**Hand-over note: rehabilitation clinic, left-hand training orthosis**

The clinic treats stroke patients whose cramped muscles hold the hand shut. It needs an unpowered hand exoskeleton that opens all five digits and lets the wearer close them again as exercise. It wants 50 a year, each fitted to its wearer.

**Reference wearer (adult, left hand)**
- Wrist crease to index fingertip: 170 mm.
- Forearm just behind the wrist: 70 mm wide, 52 mm deep.
- Width at the last joint: index 19, middle 20, ring 17.5, little 15.5, thumb 20.5 mm.

**What it must do**
- Hold the wrist still, raised 10 to 15 degrees.
- Pull every digit open with at least 0.5 N, felt at the digit with the hand open. Therapists must be able to change the pull for each digit.
- Let the fingers close round a drinking cup: about 45 degrees at the knuckle and 45 at the middle joint.
- Let the thumb swing at least 50 degrees across the palm.
- Leave the palm and fingertips bare, since patients handle real objects.
- Survive a digit that keeps pulling at the end of its travel: 25 N each, all five at once.

**Duty and surroundings**
- About 400 grasps an hour, an hour a day.
- Indoors, up to 35 °C, against the skin.
- No battery or mains. A patient in distress must be able to free any digit at once, without tools.

**Limits**
- No more than 290 mm long, so that the forearm can rest on the table behind it.
- No more than 300 g, as weak arms have to lift it.

How it is made, and by whom, is open.

---

## What the hand asks of the frame

To keep the palm and fingertips free, the frame, cords and springs lie behind and beside the hand. The wrist is splinted, so one rigid frame can run from forearm to fingers. Two load cases count:

- **Training:** the opening pull, 400 times an hour. This sizes the springs.
- **Digit at its stop:** 25 N in each cord. Where a finger's cord turns down, the frame feels 25 N rearward and 25 N downward. This sizes the frame.

## Where the opening pull comes from

| Option | Result |
|---|---|
| Hinged links along each digit | Eleven hinges (two per finger, three for the thumb), each to be lined up with a joint of each wearer |
| A spring hung over each finger | A 42 mm spring doesn't fit the 19 mm or so between arm and index ring; the arms would stand about 23 mm higher |
| Springs on the forearm, cords to rings | The wearer's own joints are the pivots, and springs change by hand. **Chosen** |

A ring sits on each digit. Its cord runs through the frame to a spring hooked on the forearm cuff. Slipping off the ring frees the digit.

## Two springs, because the cords run differently

The outer cords pass beside the outrigger's tongue: the index spring has 67 mm of run and the little finger's 62 mm. The middle and ring cords enter the tongue's rear face, which leaves 26 mm. The thumb has 38 mm.

| Spring, 8.5 mm outside | Rate | Hand open | At the stop |
|---|---|---|---|
| Stiff, 0.7 mm wire: thumb, middle, ring | 0.134 N/mm | 1.8 + 3 × 0.134 = 2.2 N | 5.7 to 7.3 N |
| Soft, 0.6 mm wire: index, little | 0.057 N/mm | 1.1 and 1.4 N | 1.0 + 69 × 0.057 = 4.9 N |

One stiff spring for all would fail. On the index it would reach 1.8 + 69 × 0.134 = 11 N, and its loops 16FD/πd³ = 16 × 11 × 7.8 / (π × 0.7³) = 1,270 MPa. Hard 301 wire is allowed 1,100. By the same working the soft spring's loops see 920 MPa, or about 1,000 with the wire's curvature counted.

A cord turns through 170 degrees at most. At a friction of 0.2 that passes on e^(−0.59) = 55%, so the index ring gets 0.6 N.

## Why the frame is two prints

Fifty a year, each scaled, rules out moulds. Filament printing in PLA suits indoor use at 35 °C. I allow 45 MPa along the layers and 25 across them.

The middle arm carries 25 N down at 111 mm from the hub. Its rounded 8 × 10.6 mm section has a modulus of about 113 mm³, so 25 × 111 / 113 = 25 MPa. With the rearward pull I estimate 32 MPa, still to be tested. Layers must therefore run along the arms, so the outrigger prints flat. The cuff, beam and thumb rod print standing on the cuff's rear face. In one piece with them, the arms would be loaded across their layers and fail.

## The beam leans on the hand

Four fingers at 25 N pull down 100 N, on average 150 mm ahead of the beam's knee. Held by the cuff alone, that is 15 N m. The 26 × 11 mm beam has a modulus of 524 mm³, so it would see 29 MPa across its layers, over the 25 allowed.

The nose therefore bears on the back of the hand. With contact at the pad's front end, 45 mm ahead of the knee, and the wrist strap 62 mm behind it, the strap holds down 100 × 105 / 107 = 98 N. The knee sees 98 × 62 = 6 N m, or 12 MPa. With contact at the pad's middle, 22.5 mm ahead, the strap holds 100 × 127.5 / 84.5 = 151 N and the knee sees 18 MPa. The knee is bent 13 degrees, which sets the wrist.

The thumb cord passes an eye near the tip of a 92 mm rod. At 25 N the rod's 10 mm section, 65 mm behind the eye, sees about 25 × 65 / 98 = 17 MPa. The rod stands 42.5 degrees off the forearm's axis, so it prints without support.

The cuff's bore lies 4 mm below its outside's axis. That gives 6 mm legs and a 10 mm crown, where the strap's inward pull on the legs bends it most.

## Keeping the cords from sawing through plastic

The 0.5 mm braided line bears 130 N; if a knot halves that, 65 N remains against 25. It slides in 3.5 mm bores with rounded mouths and turns down over saddles of 1.9 mm radius. The two long bores have gable roofs, which print without drooping.

## Pieces and processes

| Piece | Material | Process and what it asks |
|---|---|---|
| Base | PLA | Filament print, solid, on the cuff's rear face; the palm slot ends in a gable; peg holes drilled |
| Outrigger | PLA | Filament print, flat; peg holes drilled |
| 5 hooks | PLA | Filament print on a flat, so the beads follow the curl |
| 2 pegs | PLA | Filament print, solid, standing on the head |
| 5 rings | PLA | Filament print on the front rim, with the lug flush with it |
| Cuff pad, beam pad | Foam | Cut from 8 mm sheet, self-adhesive |
| 3 stiff and 2 soft springs | 301 stainless | Bought |
| 5 cords, 2 straps | Braided line, 20 mm hook-and-loop tape | Bought, cut to length |

The wrist strap laps 86 mm on itself: 17 cm² at 8 N/cm² holds about 135 N in shear. That isn't surely enough: the strap meets its slots at only 20.6 degrees, so holding down 98 N draws it to 98 / (2 sin 20.6°) = 139 N, and 151 N to 215 N, less the friction round the bars. It needs wider tape and slots, and the cuff's legs must be worked out for this pull.

## Putting it together and keeping it going

1. Glue four hooks into the platform and one into the thumb boss.
2. Bed the outrigger in epoxy on the nose and glue in both pegs.
3. Stick in the pads, hang the springs and thread the straps.
4. Strap the frame on and slip on the rings. Knot each cord to its ring, thread it rearward and tie it to its spring with the digit open.

Springs, cords, rings, straps and pads change singly. Base and outrigger are bonded and are replaced together.

## Verdict on each target

| Target | Verdict |
|---|---|
| 50 a year, fitted to the wearer | Met: scaled prints, no moulds |
| Reference forearm and digits | Met: 72 mm between the pad's sides; ring bores 1 mm over each digit; the strap closes to a depth of 43 mm |
| Wrist raised 10 to 15° | Met: 13° |
| At least 0.5 N open | To be tested: 0.6 N at the index, the lowest, at a friction of 0.2; above about 0.27 it would fall short |
| Changeable pull | Partly met: thumb, middle and ring finger take either spring; index and little finger take only the soft one, and their pull changes only slightly, by retying the cord; each finger needs springs in two strengths, worked out for the longer run below |
| Cup grip, 45°/45° | **Missed** |
| Thumb 50° | Met: 60°, on about 34 of its 38 mm of cord |
| Palm and fingertips bare | Fingertips met: with the wrist crease under the knee, the index ring ends about 150 mm from it along the finger, and the fingertip lies at 170 mm; palm **missed**, as a 20 mm strap crosses it; it holds the hand to the nose, so the clinic is asked whether it may stay |
| 25 N on all five digits | Arm, rod and knee within limits by calculation for a short pull; not shown for a lasting one, since PLA creeps: limits for that at 35 °C must be found and the sections thickened to suit; wrist strap and cuff legs open, as above; all to be tested |
| 400 grasps an hour | To be tested: run to the stop every time, the soft springs' loops are close to what such wire bears for 100,000 grasps, or 250 days; if the cords groove the PLA saddles in that time, these need metal liners |
| Indoors to 35 °C, on skin | Met for heat, as PLA softens only at about 55 to 60 °C; skin comfort to be tested |
| No power, quick release | No power met; release **missed**: a ring slips off an open digit, but a finger clenched with its cord at the stop must first be eased open; a clasp at each ring must let the other hand free the cord under 25 N, to be tested |
| 290 mm long | Met: 257 mm, or 287 mm with the cuff moved back for the cup |
| 300 g | Estimated at 166 g before the solid printing is counted, about 240 g with it, which leaves 60 g for the changes below; to be weighed with them |

**The cup.** I estimate that it needs 75 to 80 mm of cord. The outer fingers fall somewhat short. The middle and ring fingers, with 26 mm, close only to a hook: with the knuckle straight, their middle joints stop at about 60 degrees. Moving the cuff back 50 mm would make the orthosis 307 mm long. Cutting off the 30.5 mm tongue would give 56 mm, still too little, and would take away the pegs' seat. The middle and ring cords must pass beside the tongue too, and the cuff move back 30 mm: 26 + 30.5 + 30 = 86.5 mm, at 287 mm long. This takes a wider hook platform, a cuff fitted further up the forearm and a thicker thumb rod: about 24 mm longer to reach the same place, today's rod would see 25 × 89 / 98 = 23 MPa, with 25 allowed across its layers. The new springs need more coils, which take from the 6.5 mm left over the estimated 80; whether the hand then closes round a cup must be checked on a wearer.

**Other trade-offs**
- With all four fingers at 25 N, the nose presses on the hand with about 200 N, or 250 N at the pad's middle. With the fitted springs at their stops it is about 42 to 53 N, and more while the hand closes against the cords' friction. The beam pad needs a wide plate shaped to the back of the hand, its area worked out from what skin bears and tested. The beam is 11 mm thick to leave room for the longer cord runs: with the load at the pad's middle, 22.5 mm ahead of the knee, and the cuff 30 mm further back, the strap holds 100 × 127.5 / 114.5 = 111 N and the knee sees 111 × 92 = 10.2 N m, or 19 MPa. At 10 mm thick it would see 24 of the 25 allowed.
- The frame must not be loaded hard off the hand; a label on it must say so.
- The index cord goes slack if it is tied more than 2 mm too long, so its spring's stretch must be measured at each tying.
- The thick crown must stay when the cuff is scaled down.

**Open points**
- Not yet in the model below: clasps, hand plate, wider wrist strap and slots, longer and thicker thumb rod, wider hook platform, cuff moved back and fitted further up the forearm, longer cord runs, new springs.
- Clasps, hand plate, wrist strap, cuff legs and the limits for creep hold up any use on a patient; cup grip, springs and the clinic's answer on the palm strap hold up delivery.

design.py (build123d, millimetres) builds the pieces and their assembly, and ends with product, the parts list, where each made piece names the folder of its shop programs. Its other words: bodies: what moves as one, the first standing still; joins: how the copies of a body hold; joints: a tree, each at 0 in the pose drawn; holds_by: the pair that keeps a setting, or hand, or load; couples: gears, screws, belts and cables; springs: their two ends; cables: drawn only; order: each copy with the way it comes from, and how far; show: about six seconds of the product at work; stands: false if it is held, hung or bolted down; mounted: what a wall, door or bench holds; slack: loose by nature, but captive; in_place: wound, tied or threaded where it sits; carries: the load of its use; yearly: how many are made in a year; spec: the ratings, loads, sizes and flows of such a product.

FILE: design.py
"""Spring-and-cord hand orthosis for a left hand. Five springs open the digits, and the wearer closes them again."""

import math

from build123d import *


# Base, about the cuff's axis, x from its rear face toward the fingers
CUFF_R = 50
CUFF_WALL = 6  # in the legs
CUFF_BORE_R = CUFF_R - CUFF_WALL
CUFF_BORE_DROP = 4  # below the cuff's axis: the wall thickens toward the crown, where the strap's pull on the legs bends it most
CUFF_LENGTH = 33
CUFF_LEG = 21
CUFF_BEVEL = 2.5
CUFF_EDGE_R = 1
BAR_R = 2  # on the legs' ends and the slots' mouths, where the strap turns round its bars
STRAP_X = 18
STRAP_BAR = 8.5
STRAP_SLOT = (22, 3.5)  # for 20 mm hook-and-loop tape
STRAP_SLOT_R = (1, 2)  # its corners at the bar and above
BEAM_WIDTH = 26
BEAM_THICK = 11
BEAM_TOP = CUFF_BORE_R + BEAM_THICK
BEAM_EDGE_R = 1.5
KNEE_X = 80
KNEE_R = 30
WRIST_ANGLE = 13
NOSE_LENGTH = 53
NOSE_R = 4
PALM_SLOT = (21, 4.4)  # for 20 mm hook-and-loop tape, which lies aslant in it
PALM_SLOT_AT = (38, -5.1)
SLOT_R = 0.8
PLATFORM_WIDTH = 47
PLATFORM_TOP = 57
PLATFORM_LENGTH = 9
PLATFORM_BEVEL = 2
PLATFORM_FLARE = (20, 17.5)
PLATFORM_RUNOUT = 44
BLEND_R = 3  # where platform and thumb boss meet the cuff
BOSS_SIZE = (11.5, 10.5)
BOSS_FLARE, BOSS_CORNER_R = 3, 2.5
BOSS_FACE = 57.5
THUMB_Z = 13
ROD_ROOT = (22, -43)
ROD_ANGLE = 42.5
ROD_LENGTH = 92
ROD_D = (10, 9)
ROD_FLARE = (12, 22)  # across its root, and how far along the flare runs out
ROD_BLEND_R = 2  # into the cuff
ROD_TIP_R = 1.5
ROD_EYE = 5  # behind the tip
ROD_EYE_R = 1.5  # at both mouths: three cord diameters
GUIDE_D = 3.5
EDGE = 0.4

# Hooks
HOOK_X = 6.2
HOOK_PITCH = 12
HOOK_SECTION = (5.2, 6.2)
HOOK_OVAL = 7.2  # across the oval that the two flats are cut from
HOOK_STEM = 4.2
HOOK_NECK_R = 3.2
HOOK_CURL_R = 4.1
HOOK_WRAP = 245  # leaves a mouth of 1.4 for the spring's wire
HOOK_MOUTH = 208  # the way in for a spring's loop, degrees round the curl
HOOK_EYE = (HOOK_NECK_R, HOOK_STEM + HOOK_NECK_R + HOOK_CURL_R)
HOOK_SHANK = 8
HOOK_PLAY = 0.4  # in its printed socket, filled with glue

# Outrigger, from the lower rear edge of its tongue
PLATE_THICK = 11
TONGUE = (30.5, 28)
SHOULDER = (47.5, 41)
HUB_FRONT = 56
HUB_CORNER_R = 2.5
NOTCH = (35, 8)  # x of its apex, half its mouth
NOTCH_EDGE_R = 2
GUIDE_Z = PLATE_THICK / 2
GUIDE_MOUTH, GABLE = 2, 1.2
SADDLE_R, SADDLE_BACK = 1.9, 4.5  # the round over which a cord turns down to its ring, and its axis behind the arm's far flank
SADDLE_Z = GUIDE_Z - GUIDE_D / 2 - SADDLE_R
SADDLE_WRAP = 135  # degrees, with the hand open
ARM_SOLE, ARM_CROWN = 1.6, 3  # the flats below and on top lie this far inside an arm's flanks
ARM_HEIGHT = 10.6
ARM_TIP_R = 0.8
ARMS = {  # width, centre line, and the slanted end face: a point on it and the way it looks
    "index": (7.5, [(49, -36), (58, -46.5), (78, -53.5), (100, -50), (119.5, -48.5), (133.5, -61), (145, -81.5), (156, -116)], (150, -94), -20),
    "middle": (8, [(52, -16.5), (64, -28), (84, -31), (110, -24.5), (135, -13.5), (151.5, -15.5), (168.5, -39), (184, -68)], (174.5, -48), -15),
    "ring": (9.5, [(51, 20), (65, 23.5), (82.5, 14), (100, -0.5), (116, 3.5), (131.5, 19.5), (150, 24), (164, 10.5), (186, -10)], (170.5, 0), -102),
    "little": (8, [(50, 35), (56.5, 48), (68, 51), (84.5, 41), (103, 32.5), (118.5, 38), (129, 57.5), (130, 86)], (130, 69), 122),
}
GUIDES = {  # where each cord's line enters the hub, turns and meets its arm's far flank; the bores between are straight
    "index": [(41.5, -31.5), (147.5, -78)],
    "middle": [(0, -10), (HUB_FRONT, -11.5), (171.5, -36)],
    "ring": [(0, 10), (HUB_FRONT, 11.5), (167, 14)],
    "little": [(41.5, 31.5), (131.5, 51.5)],
}

# Relief on the hub, the same left and right
RELIEF = 0.8
HORSESHOE_X, HORSESHOE_R, HORSESHOE_WIDTH, HORSESHOE_END = 45, 10.5, 0.9, 51
SCALE_SIZE, SCALE_PITCH, SCALE_TILT = (9, 5.6), 7.5, 6
SCALE_ROWS = [(2.2, 8, 4), (6.8, 12, 3)]  # inside the shoulder's edge, first one along it, count
PITS, PIT_R = [(42.5, 20.5), (48, 29), (52.5, 35.5), (44.5, 31.5), (49, 38)], 1.5  # three-cornered, sunk into the scales
RAISED_LEAVES = [((20.5, 12.5), (29.5, 3.5), 3.6), ((28.5, 8), (36, 15.5), 1.5), ((9, 12.8), (19.5, 12.4), 1), ((1, 1), (6, 7.5), 1.2)]  # tip, tip, half width
SUNK_LEAVES = [((12.5, 6.5), (22, 11), 2.1), ((0.8, 8.5), (9, 12), 1.7)]

# Pegs
PEG_X = (8.5, 19.5)
PEG_HEAD = (8.5, 7)
PEG_HOLE = 6
PEG_PLAY = 0.2  # in its drilled holes, filled with glue
PEG_GRIP = 9.5  # into the beam
PEG_NECK_R = 0.6  # under the head, within the hole's countersink

# Rings
RINGS = {"index": (20, 19), "middle": (21, 19), "ring": (18.5, 19), "little": (16.5, 17), "thumb": (21.5, 17)}  # bore, which slips over the digit's last joint, and length
RING_WALL = 2
LUG_D, LUG_LENGTH, LUG_HOLE, LUG_EDGE_R = 12, 8, 2.5, 1.5
LUG_BLEND_R = 1.2  # into the sleeve
LUG_EYE = 2.3  # its hole above the sleeve's skin, on which the lug is centred
DIGITS = list(RINGS)

# The open hand, from the outrigger: each ring's middle, and its splay, droop and roll
WORN = {
    "index": ((135.5, -63, -35.5), (-16, 12, 14)),
    "middle": ((148, -24.5, -30.5), (-7, 16, 12)),
    "ring": ((141.5, 15.5, -29), (12, 14, 9)),
    "little": ((112, 47, -29), (10, 6, 10)),
    "thumb": ((47.5, -106, -57.5), (-62, 15, 48)),
}
# The wearer's fingers: middle joint and knuckle, each by its distance behind the ring's middle and its bend in the fullest grasp. The wrist is splinted and stays still.
# The two inner springs run 26 mm to the tongue, so those fingers close to a hook and not to a fist: the middle joint bends fully, and the cord draws the
# first bone up at the knuckle, until a finger 20 thick lies 2 under the arms. With the knuckle held straight, their middle joints stop at about 60 degrees.
FINGERS = {"index": [(20, 95), (65, 20)], "middle": [(22, 100), (70, -20)], "ring": [(21, 105), (66, -20)], "little": [(18, 90), (54, 30)]}
FINGER_DROOP = 3
# The thumb's three joints together swing its ring across the palm about one centre, given from the ring's middle
THUMB_CENTRE, THUMB_AXIS, THUMB_SWING = (-29, 22, -3), (0.9, -0.85, 1), 60

# Springs and cords. Two springs of one outside size, each matched to its cord's run, so that all pull 5 to 7 N at their stops:
#   stiff, on thumb, middle and ring finger (38, 26 and 26 mm): 2.2 N with the hand open; at the stop 920 MPa at most in the loops, 470 in the coils
#   soft, on index and little finger (67 and 62 mm): 1.1 and 1.4 N with the hand open; at the stop 1000 MPa in the loops, 510 in the coils
# Hard 301 wire of 2000 MPa bears 1100 and 700. A cord turns through 170 degrees at most, so at a friction of 0.2 a ring gets 0.6 N or more as it opens.
SPRING_D = 8.5
SPRINGS = {"stiff": (0.7, 33 + 1 / 8, 1.8), "soft": (0.6, 40 + 1 / 8, 1.0)}  # wire, close-wound coils, and N of initial tension (104 and 93 MPa)
SHEAR_MODULUS = 70000  # MPa
# Each digit's spring, and its stretch with the hand open. A slack thumb spring would sag, but is drawn taut
FITTED = {"index": ("soft", 2), "middle": ("stiff", 3), "ring": ("stiff", 3), "little": ("soft", 7), "thumb": ("stiff", 3)}
LOOP_SEAT = 0.35  # of the rear loop's centre ahead of the hook's curl
HOOK_PULL, GRASP_PULL = 11, 32  # N on one hook, and on the four arms together: room for stronger springs than those fitted
FINGER_PULL = 25  # N: the full force of a weakened digit whose cord has come to its stop
CORD_D = 0.5
KNOT_D = 1.6

# Pads and straps
PAD_THICK = 8
PAD_PROUD = 3.5  # behind the cuff
PAD_WRAP = 170  # degrees round the cuff's bore
PAD_END = 46  # along the nose
TAPE_WIDTH, TAPE_THICK = 20, 1.5
WRIST_SAG = 8  # round a forearm 52 deep, which sinks 1 into the pad; pulled straight, the strap leaves 43 under the pad
WRIST_STRAP = 320  # cut length, which laps 86 on itself: 17 cm2 of hooks, 135 N in shear at 8 N/cm2
WRIST_TAIL = 12  # beyond the thumb side's leg
PALM_TILT = 7
PALM_LOOP = [(-15.5, -10.7), (-43, -20), (-51, -42), (-37, -56), (35, -56), (49, -42), (41, -20), (15.5, -10.7)]
PALM_BEND_R = 16
PALM_TAIL, PALM_OVERLAP = 51, 15
PALM_EDGE = [(28, -7.5), (34.5, -16), (40.5, -32), (45, -60)]  # it slants forward, past the ball of the thumb

CUFF_HEIGHT = CUFF_LEG + 2 * TAPE_THICK
PLATE = Pos(KNEE_X, 0, BEAM_TOP) * Rot(0, -WRIST_ANGLE, 0)
UNDER_KNEE = (KNEE_X + BEAM_THICK * math.tan(math.radians(WRIST_ANGLE / 2)), CUFF_BORE_R)
ROD = Plane((*ROD_ROOT, THUMB_Z), x_dir=(0, 0, 1), z_dir=Vector(1, 0).rotate(Axis.Z, -ROD_ANGLE))
HOOK_SEATS = [*(Pos(HOOK_X, k * HOOK_PITCH, PLATFORM_TOP) * Rot(90, 0, 0) for k in (-1.5, -0.5, 0.5, 1.5)), Pos(HOOK_X, -BOSS_FACE, THUMB_Z) * Rot(180, 0, 0)]
STANDING = (Align.CENTER, Align.CENTER, Align.MIN)


def at(place, *point):
    return (place * Pos(*point)).position


def along(place, *way):
    return at(place, *way) - place.position


def on_nose(x, z):
    """A point of the beam's raised nose, in the base's side view."""
    point = at(PLATE, x, 0, z)
    return point.X, point.Z


def hook_section(play=0.0):
    with BuildSketch() as section:
        Ellipse((HOOK_SECTION[0] + play) / 2, (HOOK_OVAL + play) / 2)
        Rectangle(2 * HOOK_OVAL, HOOK_SECTION[1] + play, mode=Mode.INTERSECT)
    return section.sketch


def beam():
    """The hook platform, which narrows and falls into the beam, and the beam's raised nose."""
    sunk, half = CUFF_BORE_R - CUFF_WALL, PLATFORM_WIDTH / 2
    with BuildPart() as spine:
        with BuildSketch(Plane.XZ) as side:
            with BuildLine():
                Polyline((PLATFORM_RUNOUT, BEAM_TOP), (KNEE_X, BEAM_TOP), on_nose(NOSE_LENGTH, 0), on_nose(NOSE_LENGTH, -BEAM_THICK), UNDER_KNEE, (CUFF_LENGTH, CUFF_BORE_R),
                         (CUFF_LENGTH, sunk), (0, sunk), (0, PLATFORM_TOP - PLATFORM_BEVEL), (PLATFORM_BEVEL, PLATFORM_TOP), (PLATFORM_LENGTH, PLATFORM_TOP))
                Spline((PLATFORM_LENGTH, PLATFORM_TOP), (PLATFORM_RUNOUT, BEAM_TOP), tangents=[(1, 0), (1, 0)], tangent_scalars=(0.3, 1.3))
            make_face()
            fillet(side.vertices().sort_by(Axis.X)[-2:], NOSE_R)
            fillet(side.vertices().sort_by_distance(UNDER_KNEE)[0], KNEE_R)
        extrude(amount=PLATFORM_WIDTH, both=True)
        with BuildSketch():
            with BuildLine():
                Polyline((0, 0), (0, half - PLATFORM_BEVEL), (PLATFORM_BEVEL, half), (HOOK_X, half))
                Spline((HOOK_X, half), PLATFORM_FLARE, (PLATFORM_RUNOUT, BEAM_WIDTH / 2), tangents=[(1, 0), (1, 0)])
                Polyline((PLATFORM_RUNOUT, BEAM_WIDTH / 2), (2 * KNEE_X, BEAM_WIDTH / 2), (2 * KNEE_X, 0))
                mirror(about=Plane.XZ)
            make_face()
        extrude(amount=2 * CUFF_R, mode=Mode.INTERSECT)
        top = [face for face in spine.faces() if face.normal_at().Z > 0.9]
        fillet([edge for face in top for edge in face.edges() if abs(edge.center().Y) > BEAM_WIDTH / 4 and abs((edge % 0.5).X) > 0.5], BEAM_EDGE_R)
    return spine.part


def thumb_boss():
    """The thumb hook's seat, flaring into the cuff's side."""
    with BuildPart() as boss:
        for y, flare in ((BOSS_FACE, 0), (CUFF_BORE_R - CUFF_WALL, BOSS_FLARE)):
            with BuildSketch(Plane.XZ.offset(y)) as block:
                with Locations((0, THUMB_Z)):
                    Rectangle(BOSS_SIZE[0] + flare, BOSS_SIZE[1] + 2 * flare, align=(Align.MIN, Align.CENTER))
                chamfer(block.vertices().group_by(Axis.X)[0], PLATFORM_BEVEL)
                fillet(block.vertices().group_by(Axis.X)[-1], BOSS_CORNER_R)
        loft(ruled=True)
        chamfer(boss.faces().sort_by(Axis.Y)[0].edges(), 2 * EDGE)
    return boss.part


def make_base():
    spine, boss, socket = beam(), thumb_boss(), hook_section(HOOK_PLAY)
    with BuildPart() as base:
        # cuff, beam and thumb boss
        with BuildSketch(Plane.YZ):
            with BuildLine():
                ThreePointArc((-CUFF_R, 0), (0, CUFF_R), (CUFF_R, 0))
                Polyline((CUFF_R, 0), (CUFF_R, -CUFF_LEG), (-CUFF_R, -CUFF_LEG), (-CUFF_R, 0))
            make_face()
        extrude(amount=CUFF_LENGTH)
        chamfer(base.faces().sort_by(Axis.X)[0].edges(), CUFF_BEVEL)
        fillet(base.faces().sort_by(Axis.X)[-1].edges(), CUFF_EDGE_R)
        add([spine, boss])
        seams = [edge for edge in base.edges(Select.NEW) if abs(Vector((edge @ 0.5).Y, (edge @ 0.5).Z).length - CUFF_R) < 0.02]
        fillet(seams, BLEND_R)
        with Locations((CUFF_LENGTH, 0, CUFF_BORE_R)):  # the blend ends at the beam's underside, which stays flat for its pad
            Box(2 * BLEND_R, PLATFORM_WIDTH, 2 * BLEND_R, align=(Align.MIN, Align.CENTER, Align.MAX), mode=Mode.SUBTRACT)
        # thumb rod with the cord's eye
        with BuildSketch(Plane(ROD.location * Rot(90, 0, 0))):
            with BuildLine():
                taper = Line((-ROD_D[1] / 2, ROD_LENGTH), (-ROD_D[0] / 2, ROD_FLARE[1]))
                flare = TangentArc(taper @ 1, (-ROD_FLARE[0] / 2, 0), tangent=taper % 1)
                Polyline(flare @ 1, (0, 0), (0, ROD_LENGTH), taper @ 0)
            make_face()
        revolve(axis=Axis(ROD.origin, ROD.z_dir))
        fillet(base.edges(Select.NEW), ROD_BLEND_R)
        fillet(base.faces().filter_by(ROD).sort_by(Axis.X)[-1].edges(), ROD_TIP_R)
        eye = ROD.offset(ROD_LENGTH - ROD_EYE)
        with BuildSketch(eye):
            Rectangle(GUIDE_D / 2 + ROD_EYE_R, 2 * ROD_D[0], align=(Align.MIN, Align.CENTER))
            with Locations((GUIDE_D / 2, 0)):
                RectangleRounded(ROD_D[0], ROD_D[1] + EDGE, ROD_EYE_R, align=(Align.MIN, Align.CENTER), mode=Mode.SUBTRACT)
        revolve(axis=Axis(eye.origin, eye.y_dir), mode=Mode.SUBTRACT)
        # room for the forearm, and the legs' rounded ends
        with BuildSketch(Plane.YZ) as room:
            with Locations((0, -CUFF_BORE_DROP)):
                Circle(CUFF_BORE_R)
                Rectangle(2 * CUFF_BORE_R, CUFF_R, align=(Align.CENTER, Align.MAX))
            with Locations((0, -CUFF_LEG)):
                Rectangle(3 * CUFF_R, CUFF_R, align=(Align.CENTER, Align.MAX))
                with GridLocations(2 * CUFF_R + CUFF_WALL, 0, 2, 1):
                    Rectangle(CUFF_WALL, STRAP_BAR)
            fillet(room.vertices().group_by(Axis.Y)[1].filter_by_position(Axis.X, -CUFF_R - EDGE, CUFF_R + EDGE), BAR_R)
        extrude(amount=CUFF_LENGTH, mode=Mode.SUBTRACT)
        # strap slots
        with BuildSketch(Plane.XZ) as opening:
            with Locations((STRAP_X, STRAP_BAR - CUFF_LEG)):
                Rectangle(*STRAP_SLOT, align=(Align.CENTER, Align.MIN))
            for row, radius in zip((0, -1), STRAP_SLOT_R):
                fillet(opening.vertices().group_by(Axis.Y)[row], radius)
        extrude(amount=CUFF_R, both=True, mode=Mode.SUBTRACT)
        fillet([edge for edge in base.edges(Select.LAST) if edge.bounding_box().size.Y < EDGE], BAR_R)
        with BuildSketch(Plane(PLATE * Rot(90, 0, 0))) as slot:
            with Locations(PALM_SLOT_AT):
                Rectangle(*PALM_SLOT)
            fillet(slot.vertices().group_by(Axis.X)[0], SLOT_R)
            with Locations(Vector(PALM_SLOT_AT) + Vector(PALM_SLOT[0] / 2, 0)):
                RegularPolygon(PALM_SLOT[1] / 2, 4)  # a gable at its front end, which prints without support
        extrude(amount=BEAM_WIDTH, both=True, mode=Mode.SUBTRACT)
        # oval sockets keep the hooks from turning
        for seat in HOOK_SEATS:
            mouth = Plane(seat * Rot(90, 0, 0))
            extrude(mouth * socket, amount=HOOK_SHANK, mode=Mode.SUBTRACT)
            chamfer(base.edges(Select.LAST).filter_by_position(Axis(mouth.origin, mouth.z_dir), -0.01, 0.01), 0.75 * EDGE)
        # peg holes
        with Locations(*[PLATE * Pos(x, 0, 0) for x in PEG_X]):
            CounterSinkHole(PEG_HOLE / 2, PEG_HOLE / 2 + EDGE, 2 * BEAM_THICK, 90)
    return base.part


def arm(width, line, end, facing):
    half = width / 2
    with BuildPart() as one:
        with BuildLine() as path:
            Spline(*line)
        way = path.line % 0
        with BuildSketch(Plane(path.line @ 0, x_dir=way.rotate(Axis.Z, 90), z_dir=way)):
            with BuildLine():
                flank = Spline((half - ARM_SOLE, 0), (half, GUIDE_Z), (half - ARM_CROWN, ARM_HEIGHT), tangents=[(1, 1), (0, 1), (-1, 0.15)])
                mirror(flank, about=Plane.YZ)
                Line((half - ARM_SOLE, 0), (ARM_SOLE - half, 0))
                Line((half - ARM_CROWN, ARM_HEIGHT), (ARM_CROWN - half, ARM_HEIGHT))
            make_face()
        sweep(path=path.line)
        with Locations(Pos(*end) * Rot(0, 0, facing)):
            Box(2 * PLATE_THICK, 4 * PLATE_THICK, 3 * PLATE_THICK, align=(Align.MIN, Align.CENTER, Align.CENTER), mode=Mode.SUBTRACT)
        fillet(one.faces().filter_by(GeomType.PLANE).sort_by(Axis.X)[-1].edges(), ARM_TIP_R)
    return one.part


def hub_outline():
    with BuildSketch() as outline:
        with BuildLine():
            Polyline((0, 0), (0, TONGUE[1] / 2), (TONGUE[0], TONGUE[1] / 2), SHOULDER, (HUB_FRONT, SHOULDER[1]), (HUB_FRONT, NOTCH[1]), (NOTCH[0], 0))
            mirror(about=Plane.XZ)
        make_face()
        fillet([corner for corner in outline.vertices().group_by(Axis.X)[-1] if abs(corner.Y) > NOTCH[1] + 1], HUB_CORNER_R)
    return outline.sketch


def leaves(table):
    with BuildSketch() as foliage:
        for tip, other_tip, half_width in table:
            with BuildLine():
                SagittaArc(tip, other_tip, half_width)
                SagittaArc(other_tip, tip, half_width)
            make_face()
        mirror(about=Plane.XZ)
    return foliage.sketch


def scales():
    # Rows of scales overlap like shingles along both shoulders
    root = Vector(TONGUE[0], TONGUE[1] / 2, PLATE_THICK)
    edge = Plane(root, x_dir=Vector(*SHOULDER, PLATE_THICK) - root, z_dir=(0, 0, 1))
    outline = hub_outline()
    with BuildPart() as shingles:
        for inside, first, count in SCALE_ROWS:
            with BuildSketch(*[Plane(edge.location * Pos(first + k * SCALE_PITCH, -inside, RELIEF * 0.7) * Rot(0, SCALE_TILT, 0)) for k in range(count)]):
                Ellipse(SCALE_SIZE[0] / 2, SCALE_SIZE[1] / 2)
            extrude(amount=-3 * RELIEF)
        mirror(about=Plane.XZ)
        extrude(outline, amount=2 * PLATE_THICK, dir=(0, 0, 1), mode=Mode.INTERSECT)
    return shingles.part


def saddle(finger):
    """Under the saddle's axis on the outrigger's sole, x along the cord's last bore."""
    before, flank = (Vector(point) for point in GUIDES[finger][-2:])
    run = (flank - before).normalized()
    return Plane(flank - run * SADDLE_BACK, x_dir=run, z_dir=(0, 0, 1)).location


def throat():
    """The end of a cord's last bore: its floor curves down over the saddle, and ahead of that it is open to flank and sole."""
    with BuildPart() as room:
        with BuildSketch(Plane.YZ):
            with Locations((0, GUIDE_Z)):
                Circle(GUIDE_D / 2)
                Rectangle(GUIDE_D, PLATE_THICK, align=(Align.CENTER, Align.MAX))
        extrude(amount=2 * SADDLE_BACK)
        with BuildSketch(Plane.YZ):
            with Locations((0, SADDLE_Z)):
                Rectangle(GUIDE_D, GUIDE_Z - SADDLE_Z, align=(Align.CENTER, Align.MIN))
            with Locations((0, GUIDE_Z)):
                Circle(GUIDE_D / 2, mode=Mode.SUBTRACT)
        revolve(axis=Axis((0, 0, SADDLE_Z), (0, 1, 0)), mode=Mode.SUBTRACT)
    return room.part


def make_outrigger():
    arms, shingles, outline = [arm(*sizes) for sizes in ARMS.values()], scales(), hub_outline()
    raised, sunk, top, way_down = leaves(RAISED_LEAVES), leaves(SUNK_LEAVES), Plane.XY.offset(PLATE_THICK), throat()
    with BuildPart() as plate:
        # hub
        extrude(outline, amount=PLATE_THICK, dir=(0, 0, 1))
        fillet(plate.edges().group_by(Axis.Z)[-1].sort_by_distance((NOTCH[0], 0, PLATE_THICK))[:2], NOTCH_EDGE_R)
        chamfer(plate.edges().group_by(Axis.Z)[0], EDGE)  # over the knuckles
        # relief
        add(shingles)
        extrude(top * raised, amount=RELIEF, dir=(0, 0, 1))
        extrude(top * sunk, amount=RELIEF, dir=(0, 0, -1), mode=Mode.SUBTRACT)
        with BuildSketch(top):
            with Locations((HORSESHOE_X, 0)):
                Circle(HORSESHOE_R + HORSESHOE_WIDTH / 2)
                Circle(HORSESHOE_R - HORSESHOE_WIDTH / 2, mode=Mode.SUBTRACT)
            split(bisect_by=Plane.YZ.offset(HORSESHOE_END), keep=Keep.BOTTOM)
        extrude(amount=-RELIEF, mode=Mode.SUBTRACT)
        with BuildSketch(top.offset(-RELIEF)):
            with Locations(*PITS):
                RegularPolygon(PIT_R, 3)
            mirror(about=Plane.XZ)
        extrude(amount=3 * RELIEF, dir=(0, 0, 1), mode=Mode.SUBTRACT)
        # arms
        add(arms)
        # cord bores and peg holes
        for line in GUIDES.values():
            for a, b in zip(line, line[1:]):
                start, run = Vector(*a, GUIDE_Z), Vector(b) - Vector(a)
                clear = PLATE_THICK if a[0] == HUB_FRONT else -GUIDE_D
                with BuildSketch(Plane(start, z_dir=run).offset(clear)):
                    Circle(GUIDE_D / 2)
                extrude(amount=run.length + GUIDE_D - clear, mode=Mode.SUBTRACT)
        bores = [face for face in plate.faces().filter_by(GeomType.CYLINDER) if face.radius and abs(face.radius - GUIDE_D / 2) < 0.01]
        fillet([mouth for bore in bores for mouth in bore.edges() if mouth.geom_type != GeomType.LINE], EDGE)  # rounded, to spare the cords
        # saddles
        with Locations(*[saddle(finger) for finger in GUIDES]):
            add(way_down, mode=Mode.SUBTRACT)
        # between their round mouths the two long bores have a gable roof, which prints without drooping
        for a, b, _ in (GUIDES["middle"], GUIDES["ring"]):
            run = Vector(b) - Vector(a)
            with BuildSketch(Plane((*a, GUIDE_Z), x_dir=(0, 0, 1), z_dir=run).offset(GUIDE_MOUTH)):
                Polygon((GABLE, -GABLE), (2 * GABLE, 0), (GABLE, GABLE), align=None)
            extrude(amount=run.length - 2 * GUIDE_MOUTH, mode=Mode.SUBTRACT)
        with Locations(*[(x, 0, PLATE_THICK) for x in PEG_X]):
            CounterSinkHole(PEG_HOLE / 2, PEG_HOLE / 2 + PEG_NECK_R, 2 * PLATE_THICK, 90)
    return plate.part


def make_hook():
    section = hook_section()
    with BuildPart() as hook:
        with BuildLine() as path:
            stem = Line((0, -HOOK_SHANK), (0, HOOK_STEM))
            neck = JernArc(stem @ 1, stem % 1, HOOK_NECK_R, -90)
            curl = JernArc(neck @ 1, neck % 1, HOOK_CURL_R, HOOK_WRAP)
        sweep(Plane.XZ.offset(HOOK_SHANK) * section, path=path.line)
        chamfer(hook.faces().sort_by(Axis.Y)[0].edges(), EDGE)
        tip = Plane(curl @ 1, x_dir=(curl % 1).rotate(Axis.Z, -90), z_dir=curl % 1)
        with BuildSketch(tip):
            add(section)
            split(bisect_by=Plane.YZ)
        revolve(axis=Axis(tip.origin, -tip.y_dir), revolution_arc=180)
    return hook.part


def make_peg():
    with BuildPart() as peg:
        Cylinder(PEG_HEAD[0] / 2, PEG_HEAD[1], align=STANDING)
        Cylinder((PEG_HOLE - PEG_PLAY) / 2, PLATE_THICK + PEG_GRIP, align=(Align.CENTER, Align.CENTER, Align.MAX))
        fillet(peg.edges().filter_by_position(Axis.Z, -EDGE, EDGE).sort_by(SortBy.RADIUS)[0], PEG_NECK_R)
        ends = peg.faces().sort_by(Axis.Z)
        chamfer(ends[0].edges() + ends[-1].edges(), EDGE)
    return peg.part


def ring(bore, length):
    """A sleeve standing on its front rim, with the cord's lug flush with that rim."""
    outer = bore / 2 + RING_WALL
    with BuildPart() as sleeve:
        with Locations((0, outer)):
            Cylinder(LUG_D / 2, LUG_LENGTH, align=STANDING)
        fillet(sleeve.faces().sort_by(Axis.Z)[-1].edges(), LUG_EDGE_R)
        Cylinder(outer, length, align=STANDING)
        fillet([seam for seam in sleeve.edges(Select.NEW) if seam.center().Z > EDGE], LUG_BLEND_R)
        chamfer(sleeve.faces().sort_by(Axis.Z)[-1].edges(), EDGE)
        with Locations((0, 0, length)):
            Hole(bore / 2)
        chamfer(sleeve.edges(Select.LAST).filter_by(GeomType.CIRCLE), EDGE)
        with Locations((0, outer + LUG_EYE, LUG_LENGTH)):
            Hole(LUG_HOLE / 2)
    return sleeve.part


def make_index_ring():
    return ring(*RINGS["index"])


def make_middle_ring():
    return ring(*RINGS["middle"])


def make_ring_finger_ring():
    return ring(*RINGS["ring"])


def make_little_ring():
    return ring(*RINGS["little"])


def make_thumb_ring():
    return ring(*RINGS["thumb"])


def loop_radius(kind):
    """To the middle of the wire, in coils and loops alike."""
    return (SPRING_D - SPRINGS[kind][0]) / 2


def spring_length(kind, stretch):
    """From the centre of one loop to that of the other."""
    wire, coils, _ = SPRINGS[kind]
    return 2 * (loop_radius(kind) + wire) + coils * wire + stretch


def spring_rate(kind):
    """In N/mm."""
    wire, coils, _ = SPRINGS[kind]
    return SHEAR_MODULUS * wire**4 / (8 * (2 * loop_radius(kind)) ** 3 * coils)


def extension_spring(kind, stretch):
    (wire, coils, _), radius = SPRINGS[kind], loop_radius(kind)
    pitch = wire + stretch / coils
    with BuildPart() as spring:
        with BuildLine() as winding:
            coil = Helix(pitch, coils * pitch, radius, center=(0, 0, radius + wire))
            for end, z, way in ((0, 0, -1), (1, spring_length(kind, stretch), 1)):
                leaving, out, centre = (coil % end) * way, Vector(0, 0, way), Vector(0, 0, z)
                side = Vector(leaving.X, leaving.Y).normalized()
                Spline(coil @ end, centre + side * radius, tangents=[leaving, out], tangent_scalars=(1.1, 1.1))
                ThreePointArc(centre + side * radius, centre + out * radius, centre - (side * 0.15 + out).normalized() * radius)
        path = winding.wire()
        with BuildSketch(Plane(path @ 0, z_dir=path % 0)):
            Circle(wire / 2)
        sweep(path=path)
    return spring.part


def make_spring():
    return extension_spring(*FITTED["middle"])


def make_index_finger_spring():
    return extension_spring(*FITTED["index"])


def make_little_finger_spring():
    return extension_spring(*FITTED["little"])


def make_spring_knot():
    """The cord's rear end: an eye round the spring's wire, which lies along y, the knot and its tail."""
    eye = (SPRINGS["stiff"][0] + CORD_D) / 2 + 0.05
    with BuildPart() as knot:
        with Locations((0, 0, eye + KNOT_D)):
            Cylinder(KNOT_D / 2, 2 * KNOT_D)
            fillet(knot.edges().filter_by(GeomType.CIRCLE), CORD_D)
        with Locations((0, 0, eye + KNOT_D / 2)):
            Cylinder(CORD_D / 2, 4 * KNOT_D, rotation=(0, 110, 0), align=STANDING)
        Torus(eye, CORD_D / 2, rotation=(90, 0, 0))
    return knot.part


def make_ring_knot():
    """The cord's front end: a turn through the lug's hole and over its crown, the knot and its tail."""
    wall, lie = LUG_D / 2 - LUG_EYE - LUG_HOLE / 2, CORD_D / 2 + 0.1
    with BuildPart() as knot:
        with BuildLine(Plane.YZ) as turn:
            FilletPolyline((-wall - lie, -LUG_LENGTH - lie), (lie, -LUG_LENGTH - lie), (lie, lie), (-wall - lie, lie), radius=lie, close=True)
        path = turn.wire()
        with BuildSketch(Plane(path @ 0, z_dir=path % 0)):
            Circle(CORD_D / 2)
        sweep(path=path)
        with Locations((0, KNOT_D / 2, KNOT_D / 2)):
            Sphere(KNOT_D * 0.6)
            Cylinder(CORD_D / 2, 3 * KNOT_D, rotation=(-30, 50, 0), align=STANDING)
    return knot.part


def make_cuff_pad():
    with BuildPart() as pad:
        with BuildSketch(Plane.YZ.offset(-PAD_PROUD)):
            with BuildLine():
                outer = CenterArc((0, 0), CUFF_BORE_R, 90 - PAD_WRAP / 2, PAD_WRAP)
                inner = CenterArc((0, 0), CUFF_BORE_R - PAD_THICK, 90 - PAD_WRAP / 2, PAD_WRAP)
                Line(outer @ 0, inner @ 0)
                Line(outer @ 1, inner @ 1)
            make_face()
        extrude(amount=CUFF_LENGTH + PAD_PROUD)
    return pad.part


def make_beam_pad():
    with BuildPart() as pad:
        with BuildSketch(Plane.XZ):
            with BuildLine():
                FilletPolyline((CUFF_LENGTH, CUFF_BORE_R), UNDER_KNEE, on_nose(PAD_END, -BEAM_THICK), radius=KNEE_R)
                offset(amount=PAD_THICK, side=Side.RIGHT)
            make_face()
        extrude(amount=BEAM_WIDTH / 2, both=True)
    return pad.part


def make_wrist_strap():
    # A belt round both bars, plush outward and so against the skin. It runs under the forearm from slot to slot, and both ends go down round their bars
    # and pass each other underneath. The far end is pulled tight and pressed on: its hooks take the other end's plush wherever the two lie
    tape, low, slot = TAPE_THICK, -CUFF_LEG, STRAP_BAR - CUFF_LEG
    bar, tip = CUFF_R - BAR_R, -CUFF_R - WRIST_TAIL
    with BuildPart() as strap:
        with BuildSketch(Plane.YZ.offset(STRAP_X - TAPE_WIDTH / 2)):
            with BuildLine():
                turn = FilletPolyline((CUFF_BORE_R, slot), (CUFF_R, slot), (CUFF_R, low), (0, low), radius=BAR_R)
                TangentArc((0, slot - WRIST_SAG), turn @ 0, tangent=(1, 0))
                mirror(about=Plane.YZ)
            inside = make_face()
            inner_end = tip + WRIST_STRAP - inside.wire().length - math.pi * tape
            offset(amount=tape)
            add(inside, mode=Mode.SUBTRACT)
            with Locations((inner_end, low)):
                Rectangle(bar - inner_end, tape, align=(Align.MIN, Align.MAX), mode=Mode.SUBTRACT)
            Polygon((bar, low), (inner_end, low - tape), (tip, low - tape), (tip, low - 2 * tape), (inner_end, low - 2 * tape), (bar, low - tape), align=None)
        extrude(amount=TAPE_WIDTH)
    return strap.part


def make_palm_strap():
    """Through the beam's slot and round the palm; the ends overlap underneath, and the outer one stands off."""
    tape, across = TAPE_THICK, Vector(TAPE_WIDTH, 0).rotate(Axis.Z, PALM_TILT)
    with BuildPart() as strap:
        with BuildSketch(Plane(Rot(0, -PALM_TILT, 0) * Plane.YZ.location)):
            with BuildLine():
                FilletPolyline(*PALM_LOOP, radius=PALM_BEND_R, close=True)
            palm = make_face()
            offset(amount=tape)
            with Locations((-PALM_TAIL, PALM_LOOP[3][1] - 2 * tape)):
                Rectangle(PALM_TAIL + PALM_OVERLAP, 1.5 * tape, align=(Align.MIN, Align.MIN))
            add(palm, mode=Mode.SUBTRACT)
        extrude(amount=4 * TAPE_WIDTH)
        with BuildSketch(Plane.XZ):
            with BuildLine():
                rear = Spline(*PALM_EDGE)
                front = Spline(*[Vector(point) + across for point in PALM_EDGE])
                Polyline(rear @ 0, (PALM_EDGE[0][0], 0), ((front @ 0).X, 0), front @ 0)
                Line(rear @ 1, front @ 1)
            make_face()
        extrude(amount=2 * CUFF_R, both=True, mode=Mode.INTERSECT)
    return strap.part


# Places
FOREARM = Pos(0, 0, CUFF_HEIGHT)
HAND = FOREARM * PLATE


def worn(digit):
    middle, (splay, droop, roll) = WORN[digit]
    return HAND * Pos(middle) * Rot(0, 0, splay) * Rot(0, droop, 0) * Rot(roll, 0, 0)


def ring_place(digit):
    return worn(digit) * Plane((RINGS[digit][1] / 2, 0, 0), x_dir=(0, -1, 0), z_dir=(-1, 0, 0)).location


def ring_knot_place(digit):
    return ring_place(digit) * Pos(0, RINGS[digit][0] / 2 + RING_WALL + LUG_D / 2, LUG_LENGTH)


def on_saddle(finger, angle):
    """The cord, so many degrees round its saddle, x along it."""
    return HAND * saddle(finger) * Pos(0, 0, SADDLE_Z) * Rot(0, angle, 0) * Pos(0, 0, SADDLE_R + CORD_D / 2)


def guide_points(digit):
    """Where a cord enters its first bore, turns, and leaves its saddle or eye."""
    if digit == "thumb":
        eye = FOREARM * ROD.offset(ROD_LENGTH - ROD_EYE).location
        return [at(eye, 0, side * ROD_D[1] / 2, -side * GUIDE_D / 4) for side in (1, -1)]
    return [*(at(HAND, *point, GUIDE_Z) for point in GUIDES[digit][:-1]), on_saddle(digit, SADDLE_WRAP).position]


def hook_place(digit):
    return FOREARM * HOOK_SEATS[DIGITS.index(digit)]


def spring_place(digit):
    """The rear loop lies in the hook's curl, and the spring points at the cord's first bore."""
    eye, across, goal = at(hook_place(digit), *HOOK_EYE), along(hook_place(digit), 0, 0, 1), guide_points(digit)[0]
    pull = (goal - eye) - across * (goal - eye).dot(across)
    loop = eye + pull.normalized() * (HOOK_CURL_R + LOOP_SEAT)
    return Plane(loop, x_dir=(goal - loop).cross(across), z_dir=goal - loop).location


def hanging(digit):
    """A spring's loop goes in at the hook's mouth and is swung forward over the curl."""
    seat = hook_place(digit)
    pull = at(seat.inverse() * spring_place(digit), 0, 0, 0) - Vector(HOOK_EYE)
    turn = {"at": at(seat, *HOOK_EYE), "axis": along(seat, 0, 0, 1), "angle": HOOK_MOUTH - math.degrees(math.atan2(pull.Y, pull.X))}
    return {"turn": turn, "from": along(seat * Rot(0, 0, HOOK_MOUTH), 1, 0, 0), "travel": 2 * SPRING_D}


def spring_knot_place(digit):
    kind, stretch = FITTED[digit]
    return spring_place(digit) * Pos(0, 0, spring_length(kind, stretch) + loop_radius(kind)) * Rot(0, 0, 360 * (SPRINGS[kind][1] % 1))


def swung(point, centre, axis, angle):
    return centre + (point - centre).rotate(Axis((0, 0, 0), axis), angle)


def curl(digit):
    """Centre, axis and angle of the one turn that takes a ring from the open hand to where the wearer's joints bring it in a grasp."""
    if digit == "thumb":
        return at(worn(digit), *THUMB_CENTRE), along(HAND, *THUMB_AXIS).normalized(), THUMB_SWING
    middle, (splay, _, _) = WORN[digit]
    finger = HAND * Pos(middle) * Rot(0, 0, splay) * Rot(0, FINGER_DROOP, 0)
    axis, start = along(finger, 0, 1, 0), finger.position
    end = start
    for behind, bend in FINGERS[digit]:
        end = swung(end, at(finger, -behind, 0, 0), axis, bend)
    angle = sum(bend for _, bend in FINGERS[digit])
    return (start + end) / 2 + axis.cross(end - start) / (2 * math.tan(math.radians(angle / 2))), axis, angle


def cord_travel(digit):
    knot, last = ring_knot_place(digit).position, guide_points(digit)[-1]
    return round((swung(knot, *curl(digit)) - last).length - (knot - last).length)


def cord_way(digit):
    """From the spring's knot, straight through the bores, over the saddle and down to the ring's knot."""
    start, end, guides = at(spring_knot_place(digit), 0, 0, 2 * KNOT_D), at(ring_knot_place(digit), 0, KNOT_D / 2, KNOT_D / 2), guide_points(digit)
    if digit != "thumb":
        guides[-1] = on_saddle(digit, 0).position
    runs = [(b - a).normalized() for a, b in zip([start, *guides], guides)]
    way = [[f"{digit} cord", start, runs[0]]]
    for point, arriving, leaving in zip(guides, runs, runs[1:]):
        way += [["frame", point - arriving, arriving], ["frame", point + leaving, leaving]]
    if digit == "thumb":
        way += [["frame", guides[-1] - runs[-1], runs[-1]], ["frame", guides[-1] + (end - guides[-1]).normalized()]]
    else:
        way += [["frame", place.position, along(place, 1, 0, 0)] for place in (on_saddle(digit, SADDLE_WRAP * k / 3) for k in range(3))]
        way += [["frame", on_saddle(digit, SADDLE_WRAP).position]]
    return [*way, [f"{digit} sleeve", end]]


if __name__ == "__main__":
    hook, peg, spring, spring_knot, ring_knot = make_hook(), make_peg(), make_spring(), make_spring_knot(), make_ring_knot()
    assembly = Compound(children=[
        FOREARM * make_base(),  # Base-1
        HAND * make_outrigger(),  # Outrigger-1
        *[hook_place(digit) * hook for digit in DIGITS],  # Hook
        *[HAND * Pos(x, 0, PLATE_THICK) * peg for x in PEG_X],  # Peg
        FOREARM * Pos(0, 0, -CUFF_BORE_DROP) * make_cuff_pad(),  # Cuff pad-1
        FOREARM * make_beam_pad(),  # Beam pad-1
        FOREARM * make_wrist_strap(),  # Wrist strap-1
        HAND * make_palm_strap(),  # Palm strap-1
        *[spring_place(digit) * spring for digit in ("thumb", "middle", "ring")],  # Spring
        spring_place("index") * make_index_finger_spring(),  # Index finger spring-1
        spring_place("little") * make_little_finger_spring(),  # Little finger spring-1
        *[spring_knot_place(digit) * spring_knot for digit in DIGITS],  # Spring knot
        ring_place("index") * make_index_ring(),  # Index ring-1
        ring_place("middle") * make_middle_ring(),  # Middle ring-1
        ring_place("ring") * make_ring_finger_ring(),  # Ring finger ring-1
        ring_place("little") * make_little_ring(),  # Little ring-1
        ring_place("thumb") * make_thumb_ring(),  # Thumb ring-1
        *[ring_knot_place(digit) * ring_knot for digit in DIGITS],  # Ring knot
    ])

ORANGE, GREEN, RED = "#f06a14 plastic", "#1f7f6b plastic", "#ea4420 plastic"
NUMBER = {digit: k + 1 for k, digit in enumerate(DIGITS)}
RING_OF = dict(zip(DIGITS, ["Index ring-1", "Middle ring-1", "Ring finger ring-1", "Little ring-1", "Thumb ring-1"]))
SPRING_OF = dict(zip(DIGITS, ["Index finger spring-1", "Spring-2", "Spring-3", "Little finger spring-1", "Spring-1"]))
SPRING = {kind: {"bought": f"extension spring {wire} x {SPRING_D}, free length {spring_length(kind, 0) + SPRING_D:.1f}, full loops, {spring_rate(kind):.3f} N/mm, {tension} N initial tension",
                 "material": "stainless spring steel 301", "finish": "stainless steel", "grams": 2.5} for kind, (wire, _, tension) in SPRINGS.items()}
KNOT = {"bought": "braided line 0.5 mm, 130 N, knotted end", "material": "cord", "finish": "black fabric", "grams": 0.02}
TAPE = {"material": "fabric", "finish": "black fabric", "grams": 3}
SWING = {digit: curl(digit)[2] for digit in DIGITS}
GRASP = {"index": 75, "middle": SWING["middle"], "ring": SWING["ring"], "little": 80, "thumb": 55}
OPEN = dict.fromkeys(DIGITS, 0)

product = {
    "name": "Spring-and-cord hand orthosis",
    "yearly": 50,
    "pieces": {
        "Base": {"folder": "base", "material": "PLA", "finish": ORANGE},
        "Outrigger": {"folder": "outrigger", "material": "PLA", "finish": GREEN},
        "Hook": {"folder": "hook", "material": "PLA", "finish": GREEN},
        "Peg": {"folder": "peg", "material": "PLA", "finish": "black plastic"},
        "Index ring": {"folder": "index_ring", "material": "PLA", "finish": RED},
        "Middle ring": {"folder": "middle_ring", "material": "PLA", "finish": RED},
        "Ring finger ring": {"folder": "ring_finger_ring", "material": "PLA", "finish": RED},
        "Little ring": {"folder": "little_ring", "material": "PLA", "finish": RED},
        "Thumb ring": {"folder": "thumb_ring", "material": "PLA", "finish": RED},
        "Cuff pad": {"folder": "cuff_pad", "material": "foam", "finish": "#a9cfc6 foam"},
        "Beam pad": {"folder": "beam_pad", "material": "foam", "finish": "#7f9c90 foam"},
        "Wrist strap": {"bought": f"back-to-back hook-and-loop tape {TAPE_WIDTH} mm, hooks on one face and loops on the other, cut to {WRIST_STRAP}", **TAPE},
        "Palm strap": {"bought": "back-to-back hook-and-loop tape 20 mm, hooks on one face and loops on the other", **TAPE},
        "Spring": SPRING["stiff"],
        "Index finger spring": SPRING["soft"],
        "Little finger spring": SPRING["soft"],  # the same spring as the index finger's, drawn further stretched
        # The knots aren't bought as pieces: they are the two ends of each of the five cords
        "Spring knot": KNOT,
        "Ring knot": KNOT,
    },
    "bodies": {
        "frame": ["Base-1"],
        **{f"{digit} sleeve": [RING_OF[digit], f"Ring knot-{NUMBER[digit]}"] for digit in DIGITS},
        **{f"{digit} cord": [f"Spring knot-{NUMBER[digit]}"] for digit in DIGITS},
    },
    "joins": [
        # The outrigger is bedded in epoxy on the whole nose, 23 x 49, so that it carries the span over the strap's slot. The pegs, set in
        # both with the same mix, locate it and keep the joint from peeling. Hooks are set with epoxy too; the pads are self-adhesive
        ["Outrigger-1", "Base-1", "glue"],
        *[[peg, piece, "glue"] for peg in ("Peg-1", "Peg-2") for piece in ("Outrigger-1", "Base-1")],
        *[[f"Hook-{k}", "Base-1", "glue"] for k in NUMBER.values()],
        ["Cuff pad-1", "Base-1", "glue"],
        ["Beam pad-1", "Base-1", "glue"],
        # each strap is an open length of tape, threaded through its slots and closed on itself by its hooks
        ["Wrist strap-1", "Base-1", "linked"],
        ["Palm strap-1", "Base-1", "linked"],
        # each cord is passed through its ring's lug and knotted
        *[[f"Ring knot-{NUMBER[digit]}", RING_OF[digit], "linked"] for digit in DIGITS],
    ],
    # The orthosis has no pivot or slideway of its own. Rings and knots hang on their cords, and the wearer's digits, which aren't drawn,
    # carry and lead them. Each range ends just before the spring's loop meets tongue, shoulder or rod.
    "joints": [
        *[{"name": digit, "type": "hinge", "on": "frame", "moves": f"{digit} sleeve", "at": curl(digit)[0], "axis": curl(digit)[1],
           "range": [0, SWING[digit]], "slack": True, "holds_by": "hand"} for digit in DIGITS],
        *[{"name": f"{digit} cord", "type": "slide", "on": "frame", "moves": f"{digit} cord", "at": spring_knot_place(digit).position,
           "axis": along(spring_place(digit), 0, 0, 1), "range": [0, cord_travel(digit)], "slack": True} for digit in DIGITS],
    ],
    # A cord runs out slowly at first and fastest at mid-grasp; the ratio is its mean over the range
    "couples": [{"follows": f"{digit} cord", "drive": digit, "ratio": cord_travel(digit) / SWING[digit], "cable": True} for digit in DIGITS],
    # Each spring's rear loop hangs on its hook, and its cord is tied to the front loop.
    "springs": [{"copy": SPRING_OF[digit], "from": ["frame", at(spring_place(digit), 0, 0, -loop_radius(FITTED[digit][0]))], "to": [f"{digit} cord", spring_knot_place(digit).position]} for digit in DIGITS],
    "cables": [{"d": CORD_D, "finish": "black fabric", "through": cord_way(digit)} for digit in DIGITS],
    "order": [
        {"put": ["Base-1"]},
        {"put": ["Hook-1", "Hook-2", "Hook-3", "Hook-4"], "from": [0, 0, 1], "travel": 15},
        {"put": ["Hook-5"], "from": [0, -1, 0], "travel": 15},
        {"put": ["Outrigger-1"], "from": along(HAND, 0, 0, 1), "travel": 20},
        {"put": ["Peg-1", "Peg-2"], "from": along(HAND, 0, 0, 1), "travel": 25},
        {"put": ["Cuff pad-1"], "from": [0, 0, -1], "travel": 70},
        {"put": ["Beam pad-1"], "from": [0, 0, -1], "travel": 30},
        *[{"put": [SPRING_OF[digit]], **hanging(digit)} for digit in DIGITS],
        {"put": ["Wrist strap-1", "Palm strap-1"], "in_place": "threaded"},
        # The frame is strapped on and the rings are slipped over the fingertips; each cord is then tied to its ring,
        # threaded rearward through its bores and tied to its spring, at the length that holds the digit open
        {"put": list(RING_OF.values()), "from": [0, 0, -1], "travel": 30},
        {"put": [f"{end} knot-{k}" for end in ("Ring", "Spring") for k in NUMBER.values()], "in_place": "tied"},
    ],
    "show": [
        {"move": GRASP, "seconds": 1.4},
        {"move": OPEN, "seconds": 1},
        {"move": {"index": SWING["index"], "thumb": SWING["thumb"]}, "seconds": 1},
        {"move": {**GRASP, "index": 0, "thumb": 0}, "seconds": 1},
        {"move": GRASP, "seconds": 0.7},
        {"move": OPEN, "seconds": 1},
    ],
    "carries": [{"on": ["Outrigger-1"], "newtons": GRASP_PULL}],
    "stands": False,
    "mounted": ["Base-1"],  # not bolted down, but strapped over its pads to the wearer's forearm and palm
    "spec": {
        "grams": 166,
        "size": [265, None, None],
        # Every digit pulling with its full force on its cord's stop: back and down at the arm's saddle, and sideways at the rod's eye.
        # The nose then bears on the back of the hand and the wrist strap holds the cuff down, which leaves 6 N m at the beam's knee:
        # 12 MPa across its solid layers. Each cord is taken to turn through a right angle
        "loads": [
            *[{"on": "Outrigger-1", "newtons": FINGER_PULL * math.sqrt(2), "way": along(HAND, -1, 0, -1), "at": guide_points(finger)[-1]} for finger in FINGERS],
            {"on": "Base-1", "newtons": FINGER_PULL, "way": [0, 1, -1], "at": guide_points("thumb")[-1]},
            *[{"on": f"Hook-{NUMBER[digit]}", "newtons": HOOK_PULL, "way": along(spring_place(digit), 0, 0, 1), "at": spring_place(digit).position} for digit in ("index", "thumb")],
        ],
    },
}
